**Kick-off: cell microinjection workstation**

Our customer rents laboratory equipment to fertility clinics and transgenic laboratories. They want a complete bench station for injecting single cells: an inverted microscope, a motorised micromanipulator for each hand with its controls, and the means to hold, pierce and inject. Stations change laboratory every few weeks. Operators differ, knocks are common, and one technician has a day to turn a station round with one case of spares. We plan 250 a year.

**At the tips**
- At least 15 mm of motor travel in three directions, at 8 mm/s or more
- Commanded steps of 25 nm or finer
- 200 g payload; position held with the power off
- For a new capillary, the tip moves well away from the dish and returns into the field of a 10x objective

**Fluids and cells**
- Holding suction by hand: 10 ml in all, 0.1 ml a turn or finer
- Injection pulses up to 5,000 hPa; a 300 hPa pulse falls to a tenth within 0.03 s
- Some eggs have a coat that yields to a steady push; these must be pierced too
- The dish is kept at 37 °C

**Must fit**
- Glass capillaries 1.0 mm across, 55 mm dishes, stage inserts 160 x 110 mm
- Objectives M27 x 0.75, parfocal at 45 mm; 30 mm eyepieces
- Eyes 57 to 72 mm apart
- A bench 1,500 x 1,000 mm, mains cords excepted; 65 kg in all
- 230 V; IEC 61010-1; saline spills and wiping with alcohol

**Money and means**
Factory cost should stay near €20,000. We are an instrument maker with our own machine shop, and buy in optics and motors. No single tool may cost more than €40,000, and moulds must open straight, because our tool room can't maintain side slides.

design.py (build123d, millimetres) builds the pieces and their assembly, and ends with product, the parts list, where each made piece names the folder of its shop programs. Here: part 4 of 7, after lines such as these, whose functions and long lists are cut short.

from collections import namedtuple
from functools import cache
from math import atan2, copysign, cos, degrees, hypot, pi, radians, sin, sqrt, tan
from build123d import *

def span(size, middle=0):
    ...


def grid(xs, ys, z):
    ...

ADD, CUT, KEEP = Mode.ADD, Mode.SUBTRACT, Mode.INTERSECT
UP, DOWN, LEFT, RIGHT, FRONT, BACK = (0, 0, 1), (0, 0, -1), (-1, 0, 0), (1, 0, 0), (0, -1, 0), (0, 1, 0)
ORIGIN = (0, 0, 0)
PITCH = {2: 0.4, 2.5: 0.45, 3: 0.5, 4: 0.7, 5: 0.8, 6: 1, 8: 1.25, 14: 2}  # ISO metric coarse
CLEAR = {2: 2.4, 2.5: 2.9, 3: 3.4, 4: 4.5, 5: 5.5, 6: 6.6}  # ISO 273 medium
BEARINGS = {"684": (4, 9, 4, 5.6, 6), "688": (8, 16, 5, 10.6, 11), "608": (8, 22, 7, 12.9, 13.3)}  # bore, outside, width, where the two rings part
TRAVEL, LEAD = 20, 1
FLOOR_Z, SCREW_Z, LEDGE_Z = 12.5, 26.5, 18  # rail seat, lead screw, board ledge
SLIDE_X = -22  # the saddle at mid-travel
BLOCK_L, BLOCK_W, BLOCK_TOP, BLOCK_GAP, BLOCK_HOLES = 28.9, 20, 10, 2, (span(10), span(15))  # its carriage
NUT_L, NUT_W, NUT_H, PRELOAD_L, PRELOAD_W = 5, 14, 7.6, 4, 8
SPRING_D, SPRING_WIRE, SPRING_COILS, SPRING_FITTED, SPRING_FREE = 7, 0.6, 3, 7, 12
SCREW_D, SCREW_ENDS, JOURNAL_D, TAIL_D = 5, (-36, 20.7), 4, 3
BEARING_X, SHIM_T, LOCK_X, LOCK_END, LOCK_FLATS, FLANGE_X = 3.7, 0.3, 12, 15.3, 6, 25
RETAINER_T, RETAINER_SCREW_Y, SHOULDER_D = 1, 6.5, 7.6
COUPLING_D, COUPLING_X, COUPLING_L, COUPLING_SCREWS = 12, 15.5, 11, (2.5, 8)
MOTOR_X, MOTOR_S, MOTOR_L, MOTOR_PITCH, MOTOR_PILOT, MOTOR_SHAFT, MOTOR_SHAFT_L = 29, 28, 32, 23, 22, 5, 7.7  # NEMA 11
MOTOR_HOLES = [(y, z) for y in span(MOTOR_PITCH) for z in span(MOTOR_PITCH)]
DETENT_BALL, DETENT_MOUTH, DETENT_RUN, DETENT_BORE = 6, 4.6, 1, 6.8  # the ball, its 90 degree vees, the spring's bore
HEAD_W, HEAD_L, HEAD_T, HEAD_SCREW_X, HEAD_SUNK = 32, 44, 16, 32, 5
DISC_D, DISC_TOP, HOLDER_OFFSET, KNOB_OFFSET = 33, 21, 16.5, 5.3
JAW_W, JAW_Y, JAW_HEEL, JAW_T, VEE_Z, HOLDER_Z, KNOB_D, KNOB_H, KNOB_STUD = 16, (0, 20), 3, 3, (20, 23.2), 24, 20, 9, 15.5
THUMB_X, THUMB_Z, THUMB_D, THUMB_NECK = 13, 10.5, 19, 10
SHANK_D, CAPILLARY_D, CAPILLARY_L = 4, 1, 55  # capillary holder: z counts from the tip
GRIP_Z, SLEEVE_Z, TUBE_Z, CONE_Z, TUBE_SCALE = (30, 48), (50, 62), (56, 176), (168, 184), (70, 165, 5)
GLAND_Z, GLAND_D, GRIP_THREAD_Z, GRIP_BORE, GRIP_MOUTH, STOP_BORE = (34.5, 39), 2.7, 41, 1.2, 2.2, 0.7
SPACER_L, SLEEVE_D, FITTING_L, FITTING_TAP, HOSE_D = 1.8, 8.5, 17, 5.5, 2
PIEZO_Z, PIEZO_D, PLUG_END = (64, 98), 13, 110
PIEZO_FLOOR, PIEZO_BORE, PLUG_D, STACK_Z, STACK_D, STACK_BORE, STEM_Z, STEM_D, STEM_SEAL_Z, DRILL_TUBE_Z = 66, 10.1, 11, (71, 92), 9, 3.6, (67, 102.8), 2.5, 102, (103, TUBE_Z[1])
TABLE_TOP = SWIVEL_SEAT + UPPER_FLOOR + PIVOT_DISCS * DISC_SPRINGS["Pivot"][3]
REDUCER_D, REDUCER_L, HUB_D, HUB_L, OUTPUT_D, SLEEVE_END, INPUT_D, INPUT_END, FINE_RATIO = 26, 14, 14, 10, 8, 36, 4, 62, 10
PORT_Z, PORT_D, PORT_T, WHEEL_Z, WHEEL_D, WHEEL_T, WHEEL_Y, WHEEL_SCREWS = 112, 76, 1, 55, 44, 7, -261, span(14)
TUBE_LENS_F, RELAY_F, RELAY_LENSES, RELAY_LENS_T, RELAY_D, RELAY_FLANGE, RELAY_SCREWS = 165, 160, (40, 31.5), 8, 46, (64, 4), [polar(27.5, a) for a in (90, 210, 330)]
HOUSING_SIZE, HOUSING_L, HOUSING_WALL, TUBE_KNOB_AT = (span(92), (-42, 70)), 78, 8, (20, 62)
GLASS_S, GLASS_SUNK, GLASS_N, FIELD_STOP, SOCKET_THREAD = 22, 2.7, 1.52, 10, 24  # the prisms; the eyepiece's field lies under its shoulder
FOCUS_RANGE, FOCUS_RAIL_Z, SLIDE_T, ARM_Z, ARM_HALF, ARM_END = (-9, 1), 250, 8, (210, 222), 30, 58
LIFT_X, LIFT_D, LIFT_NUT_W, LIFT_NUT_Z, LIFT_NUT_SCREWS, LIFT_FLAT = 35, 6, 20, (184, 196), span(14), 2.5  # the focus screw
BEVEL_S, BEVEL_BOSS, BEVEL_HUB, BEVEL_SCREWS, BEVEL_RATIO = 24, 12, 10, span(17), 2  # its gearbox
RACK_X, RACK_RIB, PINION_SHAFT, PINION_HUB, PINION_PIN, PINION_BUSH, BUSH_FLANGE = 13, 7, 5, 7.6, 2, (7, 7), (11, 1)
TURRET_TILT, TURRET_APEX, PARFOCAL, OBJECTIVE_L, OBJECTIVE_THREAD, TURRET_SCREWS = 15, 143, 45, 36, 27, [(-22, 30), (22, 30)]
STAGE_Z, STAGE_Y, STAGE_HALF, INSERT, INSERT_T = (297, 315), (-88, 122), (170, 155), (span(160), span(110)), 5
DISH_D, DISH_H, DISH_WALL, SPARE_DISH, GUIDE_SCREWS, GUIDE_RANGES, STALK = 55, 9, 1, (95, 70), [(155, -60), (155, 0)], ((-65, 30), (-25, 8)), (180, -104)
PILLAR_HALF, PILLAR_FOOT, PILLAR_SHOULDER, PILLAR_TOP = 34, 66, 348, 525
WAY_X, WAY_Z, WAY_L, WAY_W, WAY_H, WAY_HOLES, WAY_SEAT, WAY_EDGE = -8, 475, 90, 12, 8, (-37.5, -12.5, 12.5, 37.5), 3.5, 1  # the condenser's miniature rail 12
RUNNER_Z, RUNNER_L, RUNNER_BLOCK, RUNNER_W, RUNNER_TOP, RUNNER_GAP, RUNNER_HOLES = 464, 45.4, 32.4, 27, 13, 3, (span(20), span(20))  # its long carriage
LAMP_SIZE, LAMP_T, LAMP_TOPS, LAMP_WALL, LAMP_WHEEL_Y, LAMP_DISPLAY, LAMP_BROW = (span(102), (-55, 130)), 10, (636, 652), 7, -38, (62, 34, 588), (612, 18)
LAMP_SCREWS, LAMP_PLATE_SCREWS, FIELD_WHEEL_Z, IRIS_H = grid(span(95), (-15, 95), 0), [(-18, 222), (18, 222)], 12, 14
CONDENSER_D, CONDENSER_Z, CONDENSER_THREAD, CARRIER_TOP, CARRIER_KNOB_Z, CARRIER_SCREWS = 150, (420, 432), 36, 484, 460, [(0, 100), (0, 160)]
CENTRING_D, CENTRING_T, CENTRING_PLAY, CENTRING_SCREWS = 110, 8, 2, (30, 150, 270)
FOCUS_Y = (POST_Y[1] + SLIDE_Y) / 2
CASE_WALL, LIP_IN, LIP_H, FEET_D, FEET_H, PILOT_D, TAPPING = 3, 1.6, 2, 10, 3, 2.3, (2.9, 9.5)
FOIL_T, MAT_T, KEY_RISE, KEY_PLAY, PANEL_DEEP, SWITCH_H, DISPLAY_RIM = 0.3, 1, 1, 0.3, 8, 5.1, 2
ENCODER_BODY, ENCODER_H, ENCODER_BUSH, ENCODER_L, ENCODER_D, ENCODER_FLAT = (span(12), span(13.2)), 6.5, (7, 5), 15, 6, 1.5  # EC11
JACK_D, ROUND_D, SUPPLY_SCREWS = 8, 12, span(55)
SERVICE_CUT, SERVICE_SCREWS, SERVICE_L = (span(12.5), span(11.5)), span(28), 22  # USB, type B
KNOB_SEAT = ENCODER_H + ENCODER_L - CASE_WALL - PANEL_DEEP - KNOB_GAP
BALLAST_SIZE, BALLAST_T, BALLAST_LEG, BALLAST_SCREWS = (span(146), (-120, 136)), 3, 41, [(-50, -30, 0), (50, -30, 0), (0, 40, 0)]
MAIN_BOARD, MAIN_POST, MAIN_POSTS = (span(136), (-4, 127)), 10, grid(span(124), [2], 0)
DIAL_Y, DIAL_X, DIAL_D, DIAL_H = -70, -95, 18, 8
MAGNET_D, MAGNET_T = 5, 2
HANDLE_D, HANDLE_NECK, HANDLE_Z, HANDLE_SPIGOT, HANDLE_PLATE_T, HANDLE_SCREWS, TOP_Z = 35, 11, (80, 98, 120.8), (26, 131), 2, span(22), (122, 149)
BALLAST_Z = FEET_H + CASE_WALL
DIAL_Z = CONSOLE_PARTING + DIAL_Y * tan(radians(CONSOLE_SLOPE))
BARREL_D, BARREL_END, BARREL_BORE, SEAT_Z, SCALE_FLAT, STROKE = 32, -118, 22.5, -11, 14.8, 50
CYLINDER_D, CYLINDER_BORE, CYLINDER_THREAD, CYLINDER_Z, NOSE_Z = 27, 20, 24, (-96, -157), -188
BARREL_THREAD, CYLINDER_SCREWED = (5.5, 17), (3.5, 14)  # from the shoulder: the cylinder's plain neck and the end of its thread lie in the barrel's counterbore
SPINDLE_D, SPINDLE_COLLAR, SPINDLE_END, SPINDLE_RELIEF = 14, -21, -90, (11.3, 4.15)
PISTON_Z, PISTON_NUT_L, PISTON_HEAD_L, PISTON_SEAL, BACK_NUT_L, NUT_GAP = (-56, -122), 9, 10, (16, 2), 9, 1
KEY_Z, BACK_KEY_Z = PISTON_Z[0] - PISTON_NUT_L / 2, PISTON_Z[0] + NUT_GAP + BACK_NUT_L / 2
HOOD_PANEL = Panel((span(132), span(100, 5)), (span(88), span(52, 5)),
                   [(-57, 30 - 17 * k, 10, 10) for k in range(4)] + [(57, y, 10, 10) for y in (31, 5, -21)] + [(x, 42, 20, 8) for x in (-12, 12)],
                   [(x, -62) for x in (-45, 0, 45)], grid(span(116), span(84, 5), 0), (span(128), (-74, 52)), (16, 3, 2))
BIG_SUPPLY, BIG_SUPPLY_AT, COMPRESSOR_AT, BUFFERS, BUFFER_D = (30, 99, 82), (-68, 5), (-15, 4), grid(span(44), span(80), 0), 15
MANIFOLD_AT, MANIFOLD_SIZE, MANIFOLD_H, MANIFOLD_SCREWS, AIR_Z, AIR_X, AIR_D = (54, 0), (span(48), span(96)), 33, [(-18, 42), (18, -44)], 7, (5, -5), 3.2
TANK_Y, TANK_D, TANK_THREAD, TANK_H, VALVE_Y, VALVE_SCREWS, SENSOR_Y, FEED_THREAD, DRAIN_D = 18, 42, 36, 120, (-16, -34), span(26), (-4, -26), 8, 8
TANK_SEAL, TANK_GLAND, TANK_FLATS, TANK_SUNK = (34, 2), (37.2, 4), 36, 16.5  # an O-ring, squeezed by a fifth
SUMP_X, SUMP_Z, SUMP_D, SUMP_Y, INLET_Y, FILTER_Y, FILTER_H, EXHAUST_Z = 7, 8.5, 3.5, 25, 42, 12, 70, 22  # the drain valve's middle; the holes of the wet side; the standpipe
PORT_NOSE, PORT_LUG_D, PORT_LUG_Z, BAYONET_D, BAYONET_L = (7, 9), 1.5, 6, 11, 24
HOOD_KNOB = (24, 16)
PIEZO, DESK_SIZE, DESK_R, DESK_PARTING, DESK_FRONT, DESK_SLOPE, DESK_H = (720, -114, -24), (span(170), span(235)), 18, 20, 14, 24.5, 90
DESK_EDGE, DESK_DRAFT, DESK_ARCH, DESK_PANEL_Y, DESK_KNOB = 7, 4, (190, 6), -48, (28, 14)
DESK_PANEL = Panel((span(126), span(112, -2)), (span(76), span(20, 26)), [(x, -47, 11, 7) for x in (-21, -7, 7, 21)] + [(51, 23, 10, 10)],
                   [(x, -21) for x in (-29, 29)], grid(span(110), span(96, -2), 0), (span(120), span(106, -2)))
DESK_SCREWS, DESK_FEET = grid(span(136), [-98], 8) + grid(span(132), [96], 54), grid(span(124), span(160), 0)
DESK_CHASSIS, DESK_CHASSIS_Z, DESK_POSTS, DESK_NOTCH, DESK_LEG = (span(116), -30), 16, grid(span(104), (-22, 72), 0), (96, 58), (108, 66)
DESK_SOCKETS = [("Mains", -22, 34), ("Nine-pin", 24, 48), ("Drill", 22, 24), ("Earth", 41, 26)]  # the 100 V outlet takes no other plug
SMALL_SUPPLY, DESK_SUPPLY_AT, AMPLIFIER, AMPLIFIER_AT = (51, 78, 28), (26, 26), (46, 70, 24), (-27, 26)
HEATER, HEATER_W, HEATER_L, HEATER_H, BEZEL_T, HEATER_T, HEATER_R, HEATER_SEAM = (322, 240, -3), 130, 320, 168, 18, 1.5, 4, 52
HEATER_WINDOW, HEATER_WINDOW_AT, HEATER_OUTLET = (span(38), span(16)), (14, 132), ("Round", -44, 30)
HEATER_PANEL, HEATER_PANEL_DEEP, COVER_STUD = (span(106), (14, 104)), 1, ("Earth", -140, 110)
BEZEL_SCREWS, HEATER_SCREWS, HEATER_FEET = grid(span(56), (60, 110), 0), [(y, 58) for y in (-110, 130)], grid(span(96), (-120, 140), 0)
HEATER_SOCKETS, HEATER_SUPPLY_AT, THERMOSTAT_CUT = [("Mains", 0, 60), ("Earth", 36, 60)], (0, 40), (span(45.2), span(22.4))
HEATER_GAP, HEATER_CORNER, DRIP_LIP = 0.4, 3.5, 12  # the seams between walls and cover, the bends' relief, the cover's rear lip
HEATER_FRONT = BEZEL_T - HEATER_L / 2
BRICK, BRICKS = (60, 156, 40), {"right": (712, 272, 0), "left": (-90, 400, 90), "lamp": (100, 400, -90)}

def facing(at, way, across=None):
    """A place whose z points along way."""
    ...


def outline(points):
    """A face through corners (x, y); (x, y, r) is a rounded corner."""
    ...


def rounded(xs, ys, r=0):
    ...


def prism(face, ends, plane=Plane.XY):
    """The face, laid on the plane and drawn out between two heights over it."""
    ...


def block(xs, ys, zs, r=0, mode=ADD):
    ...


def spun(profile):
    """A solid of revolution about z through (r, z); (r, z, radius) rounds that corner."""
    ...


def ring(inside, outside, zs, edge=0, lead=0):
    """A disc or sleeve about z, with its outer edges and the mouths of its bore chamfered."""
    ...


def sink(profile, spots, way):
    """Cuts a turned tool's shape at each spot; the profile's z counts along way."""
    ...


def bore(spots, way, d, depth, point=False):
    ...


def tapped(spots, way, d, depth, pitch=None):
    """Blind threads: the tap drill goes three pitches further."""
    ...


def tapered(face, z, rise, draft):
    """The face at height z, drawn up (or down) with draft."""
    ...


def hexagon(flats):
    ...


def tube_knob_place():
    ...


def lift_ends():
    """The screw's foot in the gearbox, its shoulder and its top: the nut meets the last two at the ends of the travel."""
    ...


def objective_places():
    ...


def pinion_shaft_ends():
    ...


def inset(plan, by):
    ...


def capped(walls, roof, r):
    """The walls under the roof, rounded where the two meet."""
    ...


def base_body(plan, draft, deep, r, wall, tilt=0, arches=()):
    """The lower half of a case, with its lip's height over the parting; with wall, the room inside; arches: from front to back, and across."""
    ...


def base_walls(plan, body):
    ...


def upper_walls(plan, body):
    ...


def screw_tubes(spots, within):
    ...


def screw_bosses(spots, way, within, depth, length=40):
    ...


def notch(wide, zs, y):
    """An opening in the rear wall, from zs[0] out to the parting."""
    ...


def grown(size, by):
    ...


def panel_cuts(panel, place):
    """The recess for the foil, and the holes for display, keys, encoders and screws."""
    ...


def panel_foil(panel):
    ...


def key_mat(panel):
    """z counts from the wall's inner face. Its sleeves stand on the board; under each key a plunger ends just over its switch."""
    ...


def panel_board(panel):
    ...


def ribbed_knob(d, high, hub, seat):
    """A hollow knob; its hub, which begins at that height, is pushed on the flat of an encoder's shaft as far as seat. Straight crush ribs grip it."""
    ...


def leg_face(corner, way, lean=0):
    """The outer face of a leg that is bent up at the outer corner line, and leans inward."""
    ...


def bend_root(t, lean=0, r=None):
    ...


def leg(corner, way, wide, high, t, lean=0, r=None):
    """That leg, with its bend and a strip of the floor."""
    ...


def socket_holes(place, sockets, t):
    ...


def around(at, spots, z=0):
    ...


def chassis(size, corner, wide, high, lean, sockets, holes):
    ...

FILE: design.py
def make_manifold():
    """Three galleries. The wet one joins compressor, the reservoir's floor and the drain valve, at the lowest point. The dry one takes air from the filter,
    high in the reservoir, to the fill valve. The third joins fill valve, vent valve and port."""
    (left, right), (front, back), (feed, work), top = *MANIFOLD_SIZE, AIR_X, MANIFOLD_H
    (wet, outlet), floor = (SUMP_X + x for x in AIR_X), top - TANK_SUNK
    with BuildPart() as manifold:
        block(*MANIFOLD_SIZE, (0, top), 2)
        gland, deep = TANK_GLAND[0] / 2, TANK_GLAND[1]
        sink([(0, 0), (gland + 0.5, 0), (gland, 0.5), (gland, deep), (0, deep)], [(0, TANK_Y, top)], DOWN)
        bore([(0, TANK_Y, top)], DOWN, TANK_THREAD, 13)
        bore([(0, TANK_Y, top)], DOWN, TANK_THREAD - 1.5, TANK_SUNK)
        for x, end in ((feed, FILTER_Y + 3), (work, VALVE_Y[0] + 1)):
            bore([(x, front, AIR_Z)], BACK, FEED_THREAD - 1, end - front, True)
            bore([(x, front, AIR_Z)], BACK, FEED_THREAD, 8)
        bore([(feed, VALVE_Y[0], top), *((work, y, top) for y in VALVE_Y)], DOWN, AIR_D, top - AIR_Z)
        bore([(feed, VALVE_Y[1], top)], DOWN, AIR_D, top - EXHAUST_Z)
        bore([(feed, front, EXHAUST_Z)], BACK, SUMP_D, VALVE_Y[1] + 3 - front, True)
        bore([(wet, back, SUMP_Z)], FRONT, SUMP_D, back - SUMP_Y + 3, True)
        bore([(outlet, back, SUMP_Z)], FRONT, SUMP_D, back - INLET_Y)
        bore([(wet, SUMP_Y, floor)], DOWN, AIR_D, floor - SUMP_Z)
        for spot, way, long in (((right, SENSOR_Y[0], AIR_Z), LEFT, right - feed), ((left, SENSOR_Y[1], AIR_Z), RIGHT, work - left), ((wet, INLET_Y, top), DOWN, top - SUMP_Z + 2),
                                ((outlet, INLET_Y, 0), UP, SUMP_Z + 2), ((feed, FILTER_Y, floor), DOWN, floor - AIR_Z)):
            bore([spot], way, 5 - PITCH[5], long, True)
            bore([spot], way, 5, 5.2)
        tapped(grid(VALVE_SCREWS, VALVE_Y, top), DOWN, 3, 7)
        tapped([(SUMP_X + x, back, SUMP_Z) for x in VALVE_SCREWS], FRONT, 3, 7)
        tapped([(*spot, 0) for spot in MANIFOLD_SCREWS], UP, 4, 8)
    return manifold.part


def make_air_filter():
    """z counts from the reservoir's floor; the sintered element stands on a pipe, clear of the water."""
    with BuildPart() as pipe:
        add([ring(0, 5, (-4, FILTER_H)), prism(hexagon(8), (0, 5)), ring(0, 8, (FILTER_H - 25, FILTER_H), 1)])
        bore([(0, 0, -4)], UP, 2.5, FILTER_H)
    return pipe.part


def make_reservoir():
    """z counts from its shoulder; the O-ring lies in its neck."""
    r, t, neck = TANK_D / 2, TANK_THREAD / 2, TANK_SEAL[0] / 2
    with BuildPart() as tank:
        add(spun([(t - 2.5, -12), (t - 1, -12), (t, -11), (t, -3.15), (neck, -3.15), (neck, 0), (r, 0), (r, TANK_H - 1), (r - 1, TANK_H), (0, TANK_H), (0, TANK_H - 8), (t - 2.5, TANK_H - 8)]))
        for s in (-1, 1):
            block(sorted((s * TANK_FLATS / 2, s * TANK_D)), span(TANK_D), (TANK_H - 6, TANK_H), mode=CUT)
    return tank.part


def make_valve():
    with BuildPart() as valve:
        block(span(33), span(15), (0, 12), 1)
        block(span(18), span(15), (12, 42), 3)
        bore(grid(VALVE_SCREWS, [0], 0), UP, 3.2, 12)
    return valve.part


def make_pressure_sensor():
    with BuildPart() as sensor:
        add([ring(0, 5, (-4, 0)), prism(hexagon(10), (0, 4)), ring(0, 10, (4, 16), 1)])
    return sensor.part


def make_compressor():
    with BuildPart() as pump:
        block(span(58), span(94), (0, 3), 6)
        block(span(30), (-44, 0), (3, 62), 5)
        add([facing((0, -10, 30), BACK) * ring(0, 54, (0, 44), 2), Pos(0, -22, 0) * ring(0, 42, (56, 96), 2), facing((0, -22, 86), BACK) * ring(0, 5, (0, 30))])
        bore(BUFFERS, UP, CLEAR[4], 3)
    return pump.part


def make_buffer():
    with BuildPart() as buffer:
        add(ring(0, BUFFER_D, (0, BUFFER_D)))
        add([ring(0, 4, (0, 5)), ring(0, 4, (BUFFER_D - 5, BUFFER_D))], mode=CUT)
    return buffer.part


def make_pressure_port():
    """The bayonet plug locks on the two lugs of its nose."""
    r, (nose, tip) = ROUND_D / 2, PORT_NOSE
    with BuildPart() as port:
        add([spun([(0.75, -17), (2, -17), (2, -10), (r, -10), (r, 2), (nose / 2, 2), (nose / 2, tip), (0.75, tip)]), prism(hexagon(14), (0, 2))])
        add(facing((0, 0, PORT_LUG_Z), RIGHT) * ring(0, PORT_LUG_D, span(BAYONET_D - 1)))
        bore([(0, 0, -17)], UP, 1.5, 17 + tip)
    return port.part


def make_bayonet_plug():
    """z counts from its mouth; the port's nose seals on the floor of its socket."""
    (nose, tip), r, slot = PORT_NOSE, BAYONET_D / 2, PORT_LUG_D + 0.2
    deep = tip - 2.5
    lug = span(slot, deep - tip + PORT_LUG_Z)
    with BuildPart() as plug:
        add(spun([(nose / 2 + 0.05, 0), (r, 0), (r, 14), (2, 17), (2, BAYONET_L), (HOSE_D / 2, BAYONET_L), (HOSE_D / 2, 12), (0.75, 12), (0.75, deep), (nose / 2 + 0.05, deep)]))
        block(span(2 * BAYONET_D), span(slot), (0, lug[1]), mode=CUT)
        for s in (-1, 1):
            block(sorted((0, s * BAYONET_D)), sorted((0, s * 3)), lug, mode=CUT)
    return plug.part


def make_injector_knob():
    return ribbed_knob(*HOOD_KNOB, 0.5, KNOB_SEAT)


def make_injector_foil():
    return panel_foil(HOOD_PANEL)


def make_injector_key_mat():
    return key_mat(HOOD_PANEL)


def make_injector_panel_board():
    return panel_board(HOOD_PANEL)


# ---------------------------------------------------------------- Piezo controller


def desk_height(y):
    return DESK_FRONT + (y - DESK_SIZE[1][0]) * tan(radians(DESK_SLOPE))


@cache
def desk_body(wall):
    front, back = DESK_SIZE[1]
    ridge = front + (DESK_H - DESK_FRONT) / tan(radians(DESK_SLOPE))
    roof = inset(outline([(front - 20, -20), (back + 20, -20), (back + 20, DESK_H - 20), (ridge, DESK_H, 90), (front - 20, desk_height(front - 20))]), wall)
    return capped(tapered(rounded(*grown(DESK_SIZE, -wall), DESK_R - wall), 0, DESK_H, DESK_DRAFT), prism(roof, span(300), Plane.YZ), DESK_EDGE - wall)


@cache
def desk_lower(wall):
    return base_body(rounded(*DESK_SIZE, DESK_R), 8, DESK_PARTING - FEET_H, 6, wall, arches=[DESK_ARCH])


def desk_panel_place():
    return Pos(0, DESK_PANEL_Y, desk_height(DESK_PANEL_Y)) * Rot(DESK_SLOPE, 0, 0)


def desk_rear():
    return 0, DESK_SIZE[1][1] - CASE_WALL - 1.2, 0


def moulded_piezo_shell():
    with BuildPart() as shell:
        upper_walls(rounded(*DESK_SIZE, DESK_R), desk_body)
        screw_bosses(DESK_SCREWS[:2], UP, desk_body(1), 11)
        screw_bosses(DESK_SCREWS[2:], UP, desk_body(1), 20)
        notch(DESK_NOTCH[0], (DESK_NOTCH[1], -1), 104)
    return shell.part


def make_piezo_shell():
    with BuildPart() as shell:
        add(moulded_piezo_shell())
        panel_cuts(DESK_PANEL, desk_panel_place())
    return shell.part


def make_piezo_base():
    with BuildPart() as base:
        base_walls(rounded(*DESK_SIZE, DESK_R), desk_lower)
        screw_tubes(DESK_SCREWS, desk_lower(1) + prism(rounded(*DESK_SIZE), (0, DESK_H)))
        screw_bosses([(x, y, DESK_CHASSIS_Z - DESK_PARTING) for x, y, _ in DESK_POSTS], DOWN, desk_lower(1), DESK_CHASSIS_Z - FEET_H - CASE_WALL)
    return base.part


def make_piezo_chassis():
    with BuildPart() as sheet:
        chassis(DESK_CHASSIS, desk_rear(), *DESK_LEG, DESK_DRAFT, DESK_SOCKETS, DESK_POSTS + [spot for at in (DESK_SUPPLY_AT, AMPLIFIER_AT) for spot in around(at, grid([0], SUPPLY_SCREWS, 0))])
    return sheet.part


def make_piezo_knob():
    return ribbed_knob(*DESK_KNOB, 0.5, KNOB_SEAT)


def make_piezo_foil():
    return panel_foil(DESK_PANEL)


def make_piezo_key_mat():
    return key_mat(DESK_PANEL)


def make_piezo_panel_board():
    return panel_board(DESK_PANEL)


# ---------------------------------------------------------------- Heater controller and desk supplies


def heater_rear_face():
    return leg_face((0, HEATER_L / 2, 0), BACK)


def heater_side_face():
    return leg_face((-HEATER_W / 2, 0, 0), LEFT)


def make_heater_chassis():
    """A tray with closed corners, whose end walls fill the cover; z counts from its underside."""
    t, half, back, gap, relief = HEATER_T, HEATER_W / 2 - HEATER_T, HEATER_L / 2, HEATER_GAP, HEATER_CORNER
    front, edge, top = Plane(leg_face((0, HEATER_FRONT, 0), FRONT)), half - gap, HEATER_H - FEET_H - t - gap
    end_wall = outline([(-edge, relief), (edge, relief), (edge, top, HEATER_R - gap), (-edge, top, HEATER_R - gap)])
    with BuildPart() as sheet:
        block(span(2 * (half - relief)), (HEATER_FRONT + relief, back - relief), (0, t))
        for s in (-1, 1):
            leg((s * half, (HEATER_FRONT + back) / 2, 0), (s, 0, 0), back - HEATER_FRONT - 2 * relief, relief, t)
            block(sorted((s * half, s * (half - t))), (HEATER_FRONT + t + gap, back - t - gap), (relief, HEATER_SEAM + 14))
            bore([(s * half, y, z) for y, z in HEATER_SCREWS], (-s, 0, 0), 3, t)
        for y, way in ((HEATER_FRONT, FRONT), (back, BACK)):
            leg((0, y, 0), way, 2 * (half - relief), relief, t)
            add(prism(end_wall, (-t, 0), Plane(leg_face((0, y, 0), way))))
        socket_holes(heater_rear_face(), HEATER_SOCKETS, t)
        add([prism(Pos(x, 130) * rounded(span(3), span(36), 1.4), (-t, 0), Plane(heater_rear_face())) for x in range(-40, 41, 10)], mode=CUT)  # vents
        add(prism(Pos(*HEATER_WINDOW_AT) * rounded(*THERMOSTAT_CUT, 0.5), (-t, 0), front), mode=CUT)
        bore([front.from_local_coords(spot) for spot in BEZEL_SCREWS], BACK, CLEAR[3], t)
        bore([front.from_local_coords((*HEATER_OUTLET[1:], 0))], BACK, 16, t)
        bore(around(HEATER_SUPPLY_AT, grid([0], SUPPLY_SCREWS, 0)), UP, CLEAR[3], t)
    return sheet.part


def cover_place():
    return Pos(0, 0, HEATER_H - FEET_H) * Rot(0, 180, 0)


def make_heater_cover():
    """Drawn lying on its back. Its lip sheds what is spilt over the rear wall's seam."""
    t, half, long = HEATER_T, HEATER_W / 2, HEATER_L / 2 - HEATER_FRONT
    top = HEATER_H - FEET_H
    with BuildPart() as cover:
        block(span(2 * (half - bend_root(t, r=HEATER_R))), (HEATER_FRONT, HEATER_L / 2), (0, t))
        for s in (-1, 1):
            leg((s * half, HEATER_FRONT + long / 2, 0), (s, 0, 0), long, top - HEATER_SEAM, t, r=HEATER_R)
            bore([(s * half, y, top - z) for y, z in HEATER_SCREWS], (-s, 0, 0), CLEAR[3], t)
        leg((0, HEATER_L / 2 + HEATER_CORNER, 0), BACK, 2 * (half - bend_root(t, r=HEATER_R)), DRIP_LIP, t)
        socket_holes(cover_place().inverse() * heater_side_face(), [COVER_STUD], t)
    return cover.part


@cache
def bezel_body(wall):
    """y points up from the chassis' underside, z toward the operator."""
    top = HEATER_H - FEET_H
    roof = inset(outline([(-20, -20), (top + 24, -20), (top + 24, -8), (top - 14, BEZEL_T, 12), (-20, BEZEL_T)]), wall)
    return capped(tapered(rounded(*grown((span(HEATER_W), (0, top)), -wall), 7.5 - wall), 0, BEZEL_T + 2, 2), prism(roof, span(300), Plane.YZ), 5 - wall)


def make_heater_bezel():
    with BuildPart() as bezel:
        add(bezel_body(0))
        add(bezel_body(CASE_WALL), mode=CUT)
        screw_bosses(BEZEL_SCREWS, UP, bezel_body(1), BEZEL_T - CASE_WALL)
        add(prism(Pos(*HEATER_WINDOW_AT) * rounded(*HEATER_WINDOW, 1.5), (0, BEZEL_T)), mode=CUT)
        add(tapered(rounded(*HEATER_PANEL, 6), BEZEL_T, -HEATER_PANEL_DEEP, 20), mode=CUT)
        socket_holes(Pos(0, 0, BEZEL_T), [HEATER_OUTLET], CASE_WALL)
    return bezel.part


def make_thermostat():
    with BuildPart() as unit:
        block(span(48), span(24), (0, BEZEL_T - CASE_WALL), 1)
        block(*grown(HEATER_WINDOW, -0.2), (0, BEZEL_T - 1), 1.5)
        block(*grown(THERMOSTAT_CUT, -0.1), (-85, 0), 0.5)
    return unit.part


def make_desk_supply():
    wide, long, high = BRICK
    with BuildPart() as brick:
        block(span(wide), span(long), (0, high), 5)
        fillet(brick.edges().group_by(Axis.Z)[-1], 3)
        add([facing((0, s * long / 2, high / 2), (0, s, 0)) * ring(0, 10, (-1, 14), 1) for s in (-1, 1)])
    return brick.part


# ---------------------------------------------------------------- The list of pieces

ALUMINIUM, STAINLESS, SHEET_304 = "aluminium 6061-T6", "stainless steel 303", "stainless steel 304"
BLACK, BRIGHT, STEEL = "black anodised", "aluminium", "stainless steel"
WHITE, IVORY, GREY = "#ecebe6 paint", "#e6e1cf plastic", "#8f8b7c plastic"
pieces = {}


def made(name, material, finish, folder=None, **more):
    pieces[name] = {"folder": folder or name.lower().replace(" ", "_"), "material": material, "finish": finish, **more}


def bought(name, sold_as, material, finish, grams, **more):
    pieces[name] = {"bought": sold_as, "material": material, "finish": finish, "grams": grams, **more}


def standard(name, sold_as, **more):
    pieces[name] = {"bought": sold_as, **more}


def thread(male, d, start, end, pitch=None):
    """A thread between two points, or two heights on z."""
    start, end = ((0, 0, p) if isinstance(p, (int, float)) else p for p in (start, end))
    return {"male": male, "d": d, "pitch": pitch or PITCH[d], "from": list(start), "to": list(end)}


def threads_at(spots, way, d, depth):
    return [thread(False, d, spot, tuple(Vector(spot) + Vector(way) * depth)) for spot in spots]


for part in ("Module body", "Base plate", "Carriage plate", "Saddle", "Drive bracket"):
    made(part, ALUMINIUM, BLACK if "bracket" not in part else BRIGHT)
for part in ("Module cover", "Bearing retainer", "Limit flag"):
    made(part, SHEET_304, STEEL)
made("Lead screw", STAINLESS, STEEL, threads=[thread(True, SCREW_D, SCREW_ENDS[0], BEARING_X - 1, LEAD), thread(True, JOURNAL_D, LOCK_X - 1, LOCK_END, 0.5)])
made("Lock nut", "brass C360", "brass", threads=[thread(False, JOURNAL_D, 0, LOCK_END - LOCK_X, 0.5)])
made("Drive nut", "phosphor bronze", "bronze", threads=[thread(False, SCREW_D, 0, NUT_L, LEAD)])
made("Preload nut", "phosphor bronze", "bronze", threads=[thread(False, SCREW_D, 0, PRELOAD_L, LEAD)])
made("Preload spring", SHEET_304, STEEL)
made("Limit board", "FR4", "green")
GUIDE = "profile rail and carriage miniature 9, standard, cut to 49 long, 1.86 kN"
bought("Guide rail", GUIDE, "bearing steel", "ground steel", 19)
bought("Guide carriage", GUIDE, "bearing steel", "ground steel", 16, threads=threads_at(grid(*BLOCK_HOLES, BLOCK_TOP), DOWN, 3, 3))
STEPPER = "NEMA 11 stepper motor, 28 x 32, short shaft 5, 1.8 degrees, 0.67 A, 0.06 N m"
bought("Stepper stator", STEPPER, "laminated steel", "black paint", 82, threads=threads_at([(x, y, 0) for x, y in MOTOR_HOLES], DOWN, 2.5, 2.5))
bought("Stepper rotor", STEPPER, "steel", "ground steel", 28)
bought("Coupling", "miniature flexible coupling 12 x 11, bores 3 and 5, 0.2 N m", "aluminium", BRIGHT, 3,
       threads=[thread(False, 2.5, (d / 2, 0, z), (COUPLING_D / 2, 0, z)) for z, d in zip(COUPLING_SCREWS, (TAIL_D, MOTOR_SHAFT))])
bought("Bearing shim", "shim ring 7 x 8.9 x 0.3", "spring steel", STEEL, 0.06)
bought("Lead boot", "screened lead, 7 cores of 0.08 mm2 (AWG 28), 1 A, with moulded strain relief", "rubber", "black rubber", 2)
for part in ("Adapter bar", "Z holder", "Y connector", "Upper joint", "Lower joint", "Head block"):
    made(part, ALUMINIUM, BLACK)
pieces["Head block"]["threads"] = [thread(False, 5, (THUMB_X, s * HEAD_W / 2, THUMB_Z), (THUMB_X, s * 7, THUMB_Z)) for s in (1, -1)]
made("Slider", SHEET_304, STEEL)
made("Stop plate", SHEET_304, STEEL)
made("Turntable", "stainless steel 420", STEEL, threads=[thread(False, 4, TABLE_TOP, TABLE_TOP - 8)])
made("Swivel cap", "acetal (POM)", "black plastic")
made("Head disc", ALUMINIUM, BLACK, threads=threads_at([(0, KNOB_OFFSET, VEE_Z[0])], DOWN, 4, 7))
made("Jaw seat", ALUMINIUM, BRIGHT)
made("Clamp jaw", ALUMINIUM, BRIGHT)
made("Locking knob", STAINLESS, STEEL, threads=[thread(True, 4, -KNOB_STUD, -2)])
made("Thumbscrew", STAINLESS, STEEL, threads=[thread(True, 5, 7.8, HEAD_W / 2 - 0.2)])
made("Grip head", "PC", "clear", threads=[thread(False, 4, GRIP_Z[1], GRIP_THREAD_Z, 0.5)])
made("Seal spacer", "acetal (POM)", "white plastic")
made("Stop washer", "acetal (POM)", "white plastic")
made("Knurled sleeve", STAINLESS, STEEL, threads=[thread(True, 4, GRIP_THREAD_Z + 0.6, SLEEVE_Z[0] - 1.2, 0.5)])
for part in ("Holder tube", "Drill tube", "Piezo stem"):
    made(part, SHEET_304, STEEL)
made("Rear cone", STAINLESS, STEEL, threads=[thread(False, 5, CONE_Z[1], CONE_Z[1] - FITTING_TAP)])
made("Piezo housing", STAINLESS, STEEL, threads=[thread(False, PLUG_D, PIEZO_Z[1], STACK_Z[1] + 1, 0.5)])
made("Piezo plug", STAINLESS, STEEL, threads=[thread(True, PLUG_D, STACK_Z[1] + 1.5, PIEZO_Z[1] - 1, 0.5)])
made("Piezo ram", STAINLESS, STEEL)
bought("Piezo stack", "piezo ring stack 9 x 3.6 x 21, 100 V, 18 um, potted, with ceramic ends and an axial screened lead, two cores and earth", "ceramic", "green", 8.5)
bought("Stack sleeve", "PTFE insulating sleeve 9 x 10 x 20.8", "PTFE", "white plastic", 0.7)
bought("Stack liner", "PTFE insulating sleeve 2.5 x 3.5 x 20.8", "PTFE", "white plastic", 0.2)
bought("Earth lug", "toothed ring lug M2, crimped on the lead's earth core", "phosphor bronze", "nickel", 0.1)
bought("Piezo spring", "disc spring DIN 2093 A 8 x 4.2 x 0.4, free height 0.6, 210 N at 0.45", "spring steel", "blackened steel", 0.11)
bought("Screen ferrule", "ferrule 1.6 x 2 x 8, crimped on the lead's screen and sheath", "copper", "nickel", 0.1)
bought("Lead clip", "silicone twin clip for 4 and 1.6 mm", "silicone", "white rubber", 0.1)
standard("Stem seal", "ORING 2.5x1")
bought("Capillary", f"pulled glass capillary 1.0 x {CAPILLARY_L}", "glass", "clear", 0.1)
bought("Hose fitting", "screw fitting M5 for 2 mm tube, 20 bar, with its sealing ring", "PP", "white plastic", 1, threads=[thread(True, 5, 0, -4)])
bought("Pivot washer", "large washer 4.3 x 16 x 1.5", "stainless steel", STEEL, 2)
bought("Pivot spring", "disc spring DIN 2093 C 16 x 8.2 x 0.4, free height 0.9, 143 N at 0.6", "spring steel", "blackened steel", 0.47)
made("Detent leaf", "stainless spring steel 301", STEEL, flexible=True)
made("Detent spring", "spring steel", "blackened steel")
standard("Detent ball", f"BALL {DETENT_BALL}")
standard("Wave washer 8", "DIN137 M8")
standard("E clip", "DIN6799 5")
standard("Grip seal", "ORING 1x1")
CAST = "aluminium A356"
for part in ("Stand", "Tube housing", "Lamp cover"):
    made(part, CAST, WHITE)
for part in ("Front foot", "Pillar", "Condenser carrier"):
    made(part, ALUMINIUM, "#ddd6c2 paint")

for part in ("Foot sole", "Port cover", "Prism lid", "Focus collar", "Condenser arm", "Lamp plate"):
    made(part, ALUMINIUM, WHITE)
for part in ("Mirror holder", "Relay tube", "Binocular body", "Focus post", "Focus slide", "Nosepiece arm", "Stage"):
    made(part, ALUMINIUM, BLACK)
pieces["Tube housing"]["threads"] = threads_at([tuple(tube_knob_place().position)], -Plane(tube_knob_place()).z_dir, 4, HOUSING_WALL)
made("Centring plate", ALUMINIUM, BLACK, threads=[thread(False, CONDENSER_THREAD, 0, CENTRING_T, 1.5)])
for part in ("Prism housing", "Prism cover"):
    made(part, ALUMINIUM, "#55534e paint")
made("Hinge ring", "brass C360", "brass")
made("Binocular hub", ALUMINIUM, "#ddd6c2 paint")
made("Carrier knob", ALUMINIUM, BLACK)
made("Tube knob", STAINLESS, "blackened steel", threads=[thread(True, 4, -HOUSING_WALL, -2)])
made("Bottom plate", "mild steel S235", "zinc steel")
made("Foot damper", "rubber", "black rubber")
made("Condenser rack", "brass C360", "brass")
made("Condenser pinion", STAINLESS, STEEL)
made("Condenser shaft", STAINLESS, STEEL, threads=[thread(True, PINION_SHAFT, pinion_shaft_ends()[0], -PILLAR_HALF - BUSH_FLANGE[1])])
WAY = f"profile rail and carriage miniature 12, long, lightly preloaded, cut to {WAY_L} long, 3.72 kN"
bought("Condenser rail", WAY, "bearing steel", "ground steel", 59)
bought("Condenser runner", WAY, "bearing steel", "ground steel", 54, threads=threads_at(grid(*RUNNER_HOLES, RUNNER_TOP), DOWN, 3, 3.5))
bought("Pinion bush", "flanged dry plain bush 5 x 7 x 8, flange 11 x 1", "PA6", "#55534e plastic", 0.3)
standard("Brake washer", "ISO7089 M5")
standard("Wave washer 5", "DIN137 M5")
standard("Brake nut", "ISO7040 M5")
made("Focus screw", STAINLESS, STEEL, threads=[thread(True, LIFT_D, lift_ends()[1] + 1.5, lift_ends()[2]), thread(False, 3, lift_ends()[2], lift_ends()[2] - 6)])
made("Focus nut", "phosphor bronze", "bronze", threads=threads_at([(LIFT_X, FOCUS_Y, LIFT_NUT_Z[0])], UP, LIFT_D, LIFT_NUT_Z[1] - LIFT_NUT_Z[0]))
bought("Focus stop", "heavy washer DIN 7349 3.2 x 9 x 1", "steel", "zinc steel", 0.4)
BEVEL_BOX = f"bevel gearbox 1:{BEVEL_RATIO}, 24 x 24 x 24, hollow input 8, output socket 6 with a flat"
bought("Bevel case", BEVEL_BOX, "aluminium", BRIGHT, 45, threads=threads_at([(BEVEL_S / 2, y, 0) for y in BEVEL_SCREWS], LEFT, 3, 5))
bought("Bevel input", BEVEL_BOX, "steel", "ground steel", 24, threads=threads_at([(-(BEVEL_S + BEVEL_HUB) / 2, 0, -OUTPUT_D / 2)], DOWN, 3, (HUB_D - OUTPUT_D) / 2))
bought("Bevel output", BEVEL_BOX, "steel", "ground steel", 12)
made("Focus shaft", STAINLESS, STEEL)
made("Coarse knob", ALUMINIUM, BRIGHT)
made("Fine knob", ALUMINIUM, BRIGHT)
made("Coarse focus knob", ALUMINIUM, BLACK, "coarse_knob")
made("Fine focus knob", ALUMINIUM, BLACK, "fine_knob")
for kind in ("Focus", "Injector"):
    sold_as = f"coaxial planetary ball reducer {FINE_RATIO}:1, 26 x 14, with friction brake"
    bought(f"{kind} reducer case", sold_as, "steel", "nickel", 36)
    bought(f"{kind} reducer carrier", sold_as, "steel", "nickel", 28, threads=[thread(False, 3, (OUTPUT_D / 2, 0, -HUB_L / 2), (HUB_D / 2, 0, -HUB_L / 2))])
    bought(f"{kind} reducer input", sold_as, "steel", "ground steel", 6)
IRIS_THREAD = thread(False, SOCKET_THREAD, (0, -LAMP_WHEEL_Y, IRIS_H), (0, -LAMP_WHEEL_Y, IRIS_H - 8), 1)
for kind, sold_as, material, grams, more in (("Light", "endless thumbwheel encoder, wheel 44, 30 high", "PA6", 10, []),
                                             ("Field", "field iris 1 to 20, M24 x 1, with geared thumbwheel 44 and slipping clutch", "aluminium", 28, [IRIS_THREAD])):
    bought(f"{kind} wheel body", sold_as, material, "black plastic", grams, threads=threads_at([(x, 0, 0) for x in WHEEL_SCREWS], UP, 3, 7) + more)
    bought(f"{kind} wheel", sold_as, "ABS", "black plastic", 11)
bought("Rear foot", "rubber instrument foot 44 x 22 with steel washer", "rubber", "black rubber", 34)
bought("Focus bush", "sintered bronze bush 8 x 12 x 8", "sintered bronze", "bronze", 3.4)
bought("Stage spacer", "aluminium spacer 5.3 x 14 x 7", "aluminium", BLACK, 2.5)
bought("Mirror", "front-surface mirror 28 x 3", "glass", "chrome", 4.6)
bought("Tube lens", "mounted tube lens 22, f 165", "glass", "clear", 11)
for part, d, grams in zip(("First relay lens", "Second relay lens"), RELAY_LENSES, (30, 19)):
    bought(part, f"achromat {d:g} x {RELAY_LENS_T}, f {RELAY_F}", "glass", "clear", grams)
bought("Beam splitter", "cemented binocular beam-splitter prism 22, step 52, with its evening block", "glass", "clear", 103)
bought("Hinge prism", "rhomboid prism 22, step 40", "glass", "clear", 49)
bought("Wing prism", "rhomboid prism 22, step 52", "glass", "clear", 63)
bought("Hinge spring", "wave spring washer 32.5 x 40, free height 3, 100 N at 0.8", "spring steel", STEEL, 1.5)
bought("Eyepiece", "eyepiece 10x, field 23, for a 30 mm socket", "aluminium", "black plastic", 120)
bought("Eye lens", "eyepiece 10x, field 23, for a 30 mm socket", "glass", "clear", 10)
NOSEPIECE = "six-place revolving nosepiece M27 x 0.75, with ball detent"
bought("Nosepiece base", NOSEPIECE, "aluminium", BLACK, 290, threads=threads_at([(*spot, ARM_Z[1]) for spot in TURRET_SCREWS], UP, 4, 9))
bought("Nosepiece turret", NOSEPIECE, "brass", BLACK, 240, threads=[thread(False, OBJECTIVE_THREAD, tuple(p.position), tuple((p * Pos(0, 0, -6)).position), 0.75) for p in objective_places()])
bought("Objective", "long-distance objective, M27 x 0.75, parfocal 45", "brass", "chrome", 100, threads=[thread(True, OBJECTIVE_THREAD, 0, -5, 0.75)])
HEATED = "heated glass stage insert 160 x 110, 24 V 20 W, with sensor and thermal fuse"
bought("Heated frame", HEATED, "aluminium", BLACK, 85)
bought("Heated glass", HEATED, "glass", "clear", 28)
bought("Dish", "culture dish 55 x 9", "PS", "clear", 4, prop=True)
OBJECT_GUIDE = "attachable object guide with low coaxial drive and friction brake"
bought("Guide base", OBJECT_GUIDE, "aluminium", BLACK, 100, threads=threads_at([(*spot, STAGE_Z[0]) for spot in GUIDE_SCREWS], DOWN, 4, 10))
bought("Guide slide", OBJECT_GUIDE, "aluminium", BLACK, 390)
bought("Guide collar", OBJECT_GUIDE, "aluminium", "#c8372d paint", 20)
bought("Guide knobs", OBJECT_GUIDE, "aluminium", BRIGHT, 110)
bought("Guide frame", OBJECT_GUIDE, "aluminium", "#3a3a38 paint", 190)
CONDENSER = "long-distance turret condenser 0.35, M36 x 1.5"
bought("Condenser body", CONDENSER, "aluminium and glass", "#4b4a3c paint", 150, threads=[thread(True, CONDENSER_THREAD, 0, -12, 1.5)])
bought("Condenser ring", CONDENSER, "aluminium", BLACK, 340)
bought("Condenser lid", CONDENSER, "aluminium", WHITE, 115)
bought("Lamp", "LED illuminator 12 V 10 W with driver, collector lens and heat sink, M24 x 1", "aluminium", BLACK, 190, threads=[thread(True, SOCKET_THREAD, 0, -8, 1)])
bought("Lamp display", "status display 62 x 34, 12 V", "glass", "#a8ecf0 plastic", 30)
POLARISER = "swing-out polariser 44 on its post, arm 48, with detents"
bought("Polariser post", POLARISER, "aluminium", "#22332e paint", 14, threads=threads_at([ORIGIN], DOWN, 5, 12))
bought("Polariser", POLARISER, "aluminium and glass", "#22332e paint", 96)
standard("Earth nut", "ISO4032 M4")
bought("Earth washer", "toothed lock washer DIN 6797 A 4.3 x 8 x 0.5", "spring steel", "zinc steel", 0.1)
ABS, PAINTED_STEEL, BLUE = "ABS", "steel DC01", "#27406e plastic"
for kind, mount, bush in (("Encoder", "threaded bush M7 x 0.75", [thread(True, ENCODER_BUSH[0], 0, ENCODER_BUSH[1], 0.75)]), ("Panel encoder", "plain bush, for a board", [])):
    sold_as = f"incremental encoder with push switch, 20 steps, up to 5 V, flatted shaft 6 x 15, {mount}"
    bought(f"{kind} body", sold_as, "zinc and plastic", "zinc steel", 3, threads=bush)
    bought(f"{kind} shaft", sold_as, "aluminium", BRIGHT, 1.5)
bought("Panel post", f"hexagon standoff M3 x {PANEL_DEEP}, tapped through", "brass", "nickel", 1.3, threads=[thread(False, 3, 0, PANEL_DEEP)])
bought("Nine-pin socket", "D-subminiature socket, 9 ways, 3 A", "steel and plastic", "nickel", 6)
bought("Jack post", "hexagon jack post for D-subminiature, stud M3 x 5", "brass", "nickel", 0.9, threads=[thread(True, 3, 0, -5)])
bought("Nine-pin plug", "D-subminiature plug, 9 ways, 3 A, with hood", "ABS", "black plastic", 18)
bought("Mains socket", "IEC inlet C14 250 V 10 A with switch and two 1 A slow fuses", "PA6", "black plastic", 27)
bought("Mains plug", "IEC connector C13 250 V 10 A, moulded on its cord", "PVC", "black plastic", 30)
standard("Jack socket", "JACK 5.5x2.1")
bought("Jack plug", "DC plug 5.5 x 2.1, 3 A, moulded on its lead", "PVC", "black plastic", 5)
bought("Drill socket", "round panel socket M8 x 1, 2 ways and earth, keyed, touch-proof, 125 V 3 A", "zinc", "nickel", 4, threads=[thread(True, JACK_D, 0, -10, 1)])
bought("Drill plug", "round cable plug M8, 2 ways and earth, keyed, 125 V 3 A", "zinc", "black plastic", 6)
bought("Service socket", "USB panel socket, type B, two M3 at 28", "PVC", "black plastic", 9, threads=threads_at(grid(SERVICE_SCREWS, [0], 0), DOWN, 3, 5))
bought("Round socket", "round panel socket M12 x 1, 4 ways, keyed, 125 V 5 A", "zinc", "nickel", 7, threads=[thread(True, ROUND_D, 0, -10, 1)])
bought("Round plug", "round cable plug, 4 ways, keyed, 125 V 5 A", "zinc", "black plastic", 10)
standard("Jack nut", f"ISO4035 M{JACK_D}x1")
standard("Round nut", f"ISO4035 M{ROUND_D}x1")
standard("Foot", f"FOOT {FEET_D}x{FEET_H}")


def list_panel(unit, finish, screen, sold_as, grams):
    made(f"{unit} foil", "PET", finish)
    made(f"{unit} key mat", "silicone", "#27406e rubber")
    made(f"{unit} panel board", "FR4", "green")
    bought(f"{unit} display", sold_as, "glass", screen, grams)


def list_boxed(name, sold_as, grams):
    bought(name, sold_as, "aluminium", BRIGHT, grams, threads=threads_at(grid([0], SUPPLY_SCREWS, 0), UP, 3, 5))


made("Console shell", ABS, "#eeede4 plastic")
made("Console base", ABS, GREY)
made("Ballast plate", "mild steel S235", "zinc steel", threads=[thread(False, ENCODER_BUSH[0], *((x, DIAL_Y, DIAL_Z - BALLAST_Z) for x in (DIAL_X, DIAL_X + BALLAST_T)), 0.75)])
made("Main board", "FR4", "green")
made("Gimbal frame", ALUMINIUM, BLACK)
made("Gimbal yoke", "brass C360", "brass")
made("Gate plate", SHEET_304, "black paint")
made("Stick", SHEET_304, STEEL)
made("Stick hub", STAINLESS, STEEL)
made("Return ring", "acetal (POM)", "black plastic")
made("Return spring", SHEET_304, STEEL)
made("Stick grip", "acetal (POM)", "#c9c4bd plastic")
made("Encoder plate", SHEET_304, STEEL, threads=[thread(False, ENCODER_BUSH[0], 0, HANDLE_PLATE_T, 0.75)])
made("Stick top", ABS, "#c9c4bd plastic")
made("Stick button", ABS, BLUE)
made("Dial", ABS, BLUE)
list_panel("Console", "#eeede4 plastic", "#e4f4f8 plastic", "graphic LCD 240 x 128 with backlight, 3.3 V, SPI, window 96 x 54", 55)
standard("Board post", f"STANDOFF M3x{MAIN_POST}")
standard("Magnet", f"MAGNET {MAGNET_D}x{MAGNET_T}")
bought("Wire grommet", "silicone sleeve 2.2 x 2.8 x 6", "silicone", "black rubber", 0.02)
standard("Wave washer 4", "DIN137 M4")
made("Barrel", ALUMINIUM, BLACK, threads=[thread(False, CYLINDER_THREAD, *(BARREL_END + z for z in BARREL_THREAD), 1.5)])
made("Spindle", STAINLESS, STEEL, threads=[thread(True, SPINDLE_D, SPINDLE_END, SPINDLE_COLLAR - 2)])
made("Piston nut", "brass C360", "brass", threads=[thread(False, SPINDLE_D, PISTON_Z[0], PISTON_Z[0] - PISTON_NUT_L)])
made("Back nut", "brass C360", "brass", threads=[thread(False, SPINDLE_D, *span(BACK_NUT_L, BACK_KEY_Z))])
bought("Nut spring", "wave spring washer 15 x 21, free height 3, 40 N at 1", "spring steel", STEEL, 0.4)
made("Piston head", STAINLESS, STEEL)
made("Cylinder", STAINLESS, "blackened steel", threads=[thread(False, 5, NOSE_Z, NOSE_Z + 5), thread(True, CYLINDER_THREAD, *(BARREL_END + z for z in CYLINDER_SCREWED), 1.5)])
made("Barrel rest", ALUMINIUM, BLACK)
made("Injector foot", "mild steel S235", "black paint")
standard("Piston seal", "ORING {}x{}".format(*PISTON_SEAL))
for part in ("Hood", "Piezo shell", "Heater bezel"):
    made(part, "ABS V0", IVORY)
made("Hood base", "ABS V0", GREY)
made("Piezo base", "ABS V0", "#6b685c plastic")
for part in ("Hood chassis", "Piezo chassis"):
    made(part, PAINTED_STEEL, "zinc steel")
for part in ("Heater chassis", "Heater cover"):
    made(part, PAINTED_STEEL, "#e6e1cf paint")
made("Manifold", ALUMINIUM, BRIGHT, threads=[thread(False, TANK_THREAD, (0, TANK_Y, MANIFOLD_H - TANK_GLAND[1]), (0, TANK_Y, MANIFOLD_H - 13), 1.5)])
made("Reservoir", ALUMINIUM, BRIGHT, threads=[thread(True, TANK_THREAD, -12, -2.6, 1.5)])
made("Injector knob", ABS, "#26222c plastic")
made("Piezo knob", ABS, "#3c3044 plastic")
list_panel("Injector", IVORY, "#7d7050 plastic", "graphic LCD 240 x 128, 3.3 V, SPI, window 88 x 52", 60)
list_panel("Piezo", "#eeede4 plastic", "#7f7d5a plastic", "character LCD 20 x 2, 3.3 V, SPI, window 78 x 22", 25)
list_boxed("Large supply", "mains power supply in a tin, fixed by its side, 230 V to 24 V, 50 W, 2.2 A", 230)
list_boxed("Small supply", "mains power supply in a tin, 230 V to 24 V, 25 W, 1.1 A", 160)
list_boxed("Piezo amplifier", "piezo amplifier module, 24 V to 100 V, 10 W", 110)
bought("Compressor", "piston compressor 24 V 30 W, 8 bar, with check valve, relief valve and silencer", "aluminium and steel", "#3a3a38 paint", 1100)
bought("Buffer", "rubber buffer mount 15 x 15 M4, two tapped holes", "rubber", "black rubber", 6, threads=[thread(False, 4, 0, 5), thread(False, 4, BUFFER_D, BUFFER_D - 5)])
for valve, kind in (("Fill valve", "proportional valve 15 mm, orifice 0.15, normally closed, 10 bar"), ("Drain valve", "solenoid valve 15 mm, orifice 0.8, normally closed, 10 bar"),
                    ("Vent valve", "proportional valve 15 mm, orifice 0.8, normally open, 8 bar")):  # without power the capillary is vented
    bought(valve, f"manifold {kind}, 24 V 2.5 W, with its seals", "PPS and steel", "black plastic", 40)
bought("Air filter", "sintered filter 5 um, 8 x 25, on a stem M5, with its seal", "stainless steel", STEEL, 12, threads=[thread(True, 5, 0, -4)])
bought("Gallery plug", "screw plug M8 x 1 x 6, hexagon socket, with thread sealant", "stainless steel", STEEL, 2, threads=[thread(True, FEED_THREAD, 0, -6, 1)])
bought("Bayonet plug", "bayonet plug for 2 mm tube, to fit the bulkhead coupling, with its seal", "brass", "nickel", 8)
for part, rating in (("Pressure sensor", "10 bar"), ("Output sensor", "7 bar, proof to 12")):
    bought(part, f"pressure sensor M5, {rating}, 3.3 V, with its seal", "stainless steel", STEEL, 8, threads=[thread(True, 5, 0, -4)])
bought("Feed fitting", "screw fitting M8 x 1 for 2 mm tube, 20 bar, with its sealing ring", "PP", "white plastic", 1.3, threads=[thread(True, FEED_THREAD, 0, -4, 1)])
bought("Pressure port", "bayonet bulkhead coupling M12 x 1 for 2 mm tube", "brass", "nickel", 11, threads=[thread(True, ROUND_D, 0, -10, 1)])
standard("Sealing ring", "ORING {}x{}".format(*TANK_SEAL))
bought("Thermostat", "panel temperature controller 48 x 24, 24 V, output 2 A", "PC", "black plastic", 90)
bought("Desk supply", "desk power supply 100 to 240 V, 24 V 60 W, 2.5 A", "PC", "#ecebe6 plastic", 310)
bought("Lamp supply", "desk power supply 100 to 240 V, 12 V 60 W, 5 A", "PC", "#ecebe6 plastic", 310)


# ---------------------------------------------------------------- Putting it together

SCREWS = {"Cap": "ISO4762 M", "Button": "ISO7380 M", "Sunk": "ISO10642 M", "Set": "ISO4026 M", "Tapping": "TAPPING "}
places, bodies = {}, {"stand": []}
joins, joints, stops, couples, drives, tools, springs, followers, cables, order = ([] for _ in range(10))


def placed(name, shape):
    return [place * shape for place in places[name]]


class Group:
    """Pieces that are built up together, in a frame of their own."""

    def __init__(self, name, frame, body):
        self.name, self.frame, self.body, self.steps, self.copies = name, frame, body, [], []

    def point(self, at):
        return [round(v, 4) for v in (self.frame * Pos(*at)).position]

    def way(self, along):
        return [round(v, 6) for v in ((self.frame * Pos(*along)).position - self.frame.position).normalized()]

    def copy(self, piece, place=ORIGIN, body=None):
        places.setdefault(piece, []).append(self.frame * (place if isinstance(place, Location) else Pos(*place)))
        name = f"{piece}-{len(places[piece])}"
        bodies.setdefault(body or self.body, []).append(name)
        self.copies.append(name)
        return name

    def step(self, names, come=UP, travel=60):
        self.steps.append({"put": names, "from": self.way(come), "travel": travel} if self.steps else {"put": names})
        return names

    def put(self, piece, place=ORIGIN, come=UP, travel=60, body=None):
        return self.step([self.copy(piece, place, body)], come, travel)[0]

    def put_all(self, piece, spots, come=UP, travel=40, body=None, way=None):
        return self.step([self.copy(piece, facing(spot, way or come), body) for spot in spots], come, travel)

    def screws(self, kind, d, length, spots, out=UP, body=None, travel=None):
        name = f"{kind} screw {d}x{length}"
        standard(name, f"{SCREWS[kind]}{d}x{length}")
        return self.put_all(name, spots, out, travel or length + 30, body)

    def dowels(self, d, length, spots, way, into, come=None, body=None, hard=False):
        name = f"{'Hard dowel' if hard else 'Dowel'} {d}x{length}"
        if hard:
            bought(name, f"hardened dowel pin ISO 8734 {d} m6 x {length}", "hardened steel", "ground steel", round(0.0062 * d * d * length, 2))
        else:
            standard(name, f"ISO2338 {d}x{length}")
        pins = self.put_all(name, spots, come or way, length + 15, body, way)
        join(pins, into, "glue" if hard else "press")  # the hardened ones are set in retaining compound
        return pins

    def bearing(self, size, place, turning, come):
        for part in ("inner", "outer"):
            standard(f"Bearing {size} {part} ring", f"BEARING {size}")
        return self.step([self.copy(f"Bearing {size} inner ring", place, turning), self.copy(f"Bearing {size} outer ring", place)], come)

    def take(self, other, come=UP, travel=80):
        """Fits a group that was built aside."""
        order.append({"group": other.name, "steps": other.steps})
        self.copies += other.copies
        self.step([f"@{other.name}"], come, travel)

    def path(self, *moves):
        """The last step's way, in straight moves from its place outward."""
        self.steps[-1] = {"put": self.steps[-1]["put"], "path": [[round(v * hypot(*move), 3) for v in self.way(move)] for move in moves]}

    def joint(self, name, kind, moves, at, axis, on=None, **more):
        joints.append({"name": name, "type": kind, "on": on or self.body, "moves": moves, "at": self.point(at), "axis": self.way(axis), **more})

    def via(self, at, along, body=None):
        return [body or self.body, self.point(at), self.way(along)]


def join(copies, to, how):
    joins.extend([name, to, how] for name in ([copies] if isinstance(copies, str) else copies))


def stop(joint, ends, first, second):
    stops.extend({"joint": joint, "at": at, "between": [first, second]} for at in ends)


def cable(d, finish, *through):
    cables.append({"d": d, "finish": finish, "through": list(through)})


def cores(d, colours, across, *through):
    """Single wires that lie side by side; across: the direction in which they spread."""
    for k, colour in enumerate(colours):
        off = 1.1 * d * (k - (len(colours) - 1) / 2)
        cable(d, f"{colour} plastic", *([body, [round(v + off * a, 3) for v, a in zip(at, across)], along] for body, at, along in through))


def build_drive(name, frame, base, carriage, saddle_x):
    """Motor, coupling, bearings, screw and nuts on their bracket; the nuts stand where the saddle will."""
    rotor, floating = f"{name} rotor", f"{name} preload nut"
    on_axis = lambda x: facing((x, 0, SCREW_Z), RIGHT, UP)
    shaft = Group(f"{name} screw", frame, base)
    screw = shaft.put("Lead screw", on_axis(0), body=rotor)
    wide = BEARINGS["684"][2]
    shaft.bearing("684", on_axis(BEARING_X), rotor, RIGHT)
    shaft.put("Bearing shim", on_axis(BEARING_X + wide), RIGHT, 20)  # between the outer rings only
    shaft.bearing("684", on_axis(LOCK_X - wide), rotor, RIGHT)
    shaft.put("Lock nut", on_axis(LOCK_X), RIGHT, 20, rotor)  # set until the pair has no play
    drive = Group(f"{name} drive", frame, base)
    drive.put("Drive bracket")
    drive.take(shaft, RIGHT)
    drive.put("Bearing retainer", facing((LOCK_X, 0, SCREW_Z), RIGHT, BACK), UP, 30)
    drive.screws("Cap", 2, 5, [(LOCK_X + RETAINER_T, y, SCREW_Z) for y in span(2 * RETAINER_SCREW_Y)], RIGHT, travel=7)
    drive.put("Coupling", on_axis(COUPLING_X), RIGHT, 30, rotor)
    flange = facing((MOTOR_X, 0, SCREW_Z), LEFT, UP)
    motor = drive.step([drive.copy("Stepper stator", flange), drive.copy("Stepper rotor", flange, rotor)], RIGHT, 30)
    drive.screws("Cap", 2.5, 6, [(FLANGE_X, y, SCREW_Z + z) for y, z in MOTOR_HOLES], LEFT)
    drive.screws("Set", 2.5, 3, [(COUPLING_X + z, 0, SCREW_Z + d / 2 + 3) for z, d in zip(COUPLING_SCREWS, (TAIL_D, MOTOR_SHAFT))], body=rotor)
    seat = saddle_x + NUT_L / 2
    second = drive.put("Preload nut", on_axis(seat + SPRING_FITTED), LEFT, body=floating)
    spring = drive.put("Preload spring", on_axis(seat), LEFT, body=carriage)
    nut = drive.put("Drive nut", on_axis(seat - NUT_L), LEFT, body=carriage)
    drive.joint(rotor, "hinge", rotor, (0, 0, SCREW_Z), RIGHT)
    drive.joint(floating, "slide", floating, (seat + SPRING_FITTED, 0, SCREW_Z), RIGHT, range=list(span(TRAVEL, SLIDE_X - saddle_x)))
    couples.append({"follows": floating, "drive": rotor, "ratio": -LEAD / 360, "between": [second, screw]})
    springs.append({"copy": spring, "from": [carriage, drive.point((seat, 0, SCREW_Z))], "to": [floating, drive.point((seat + SPRING_FITTED, 0, SCREW_Z))]})
    return drive, motor, screw, nut
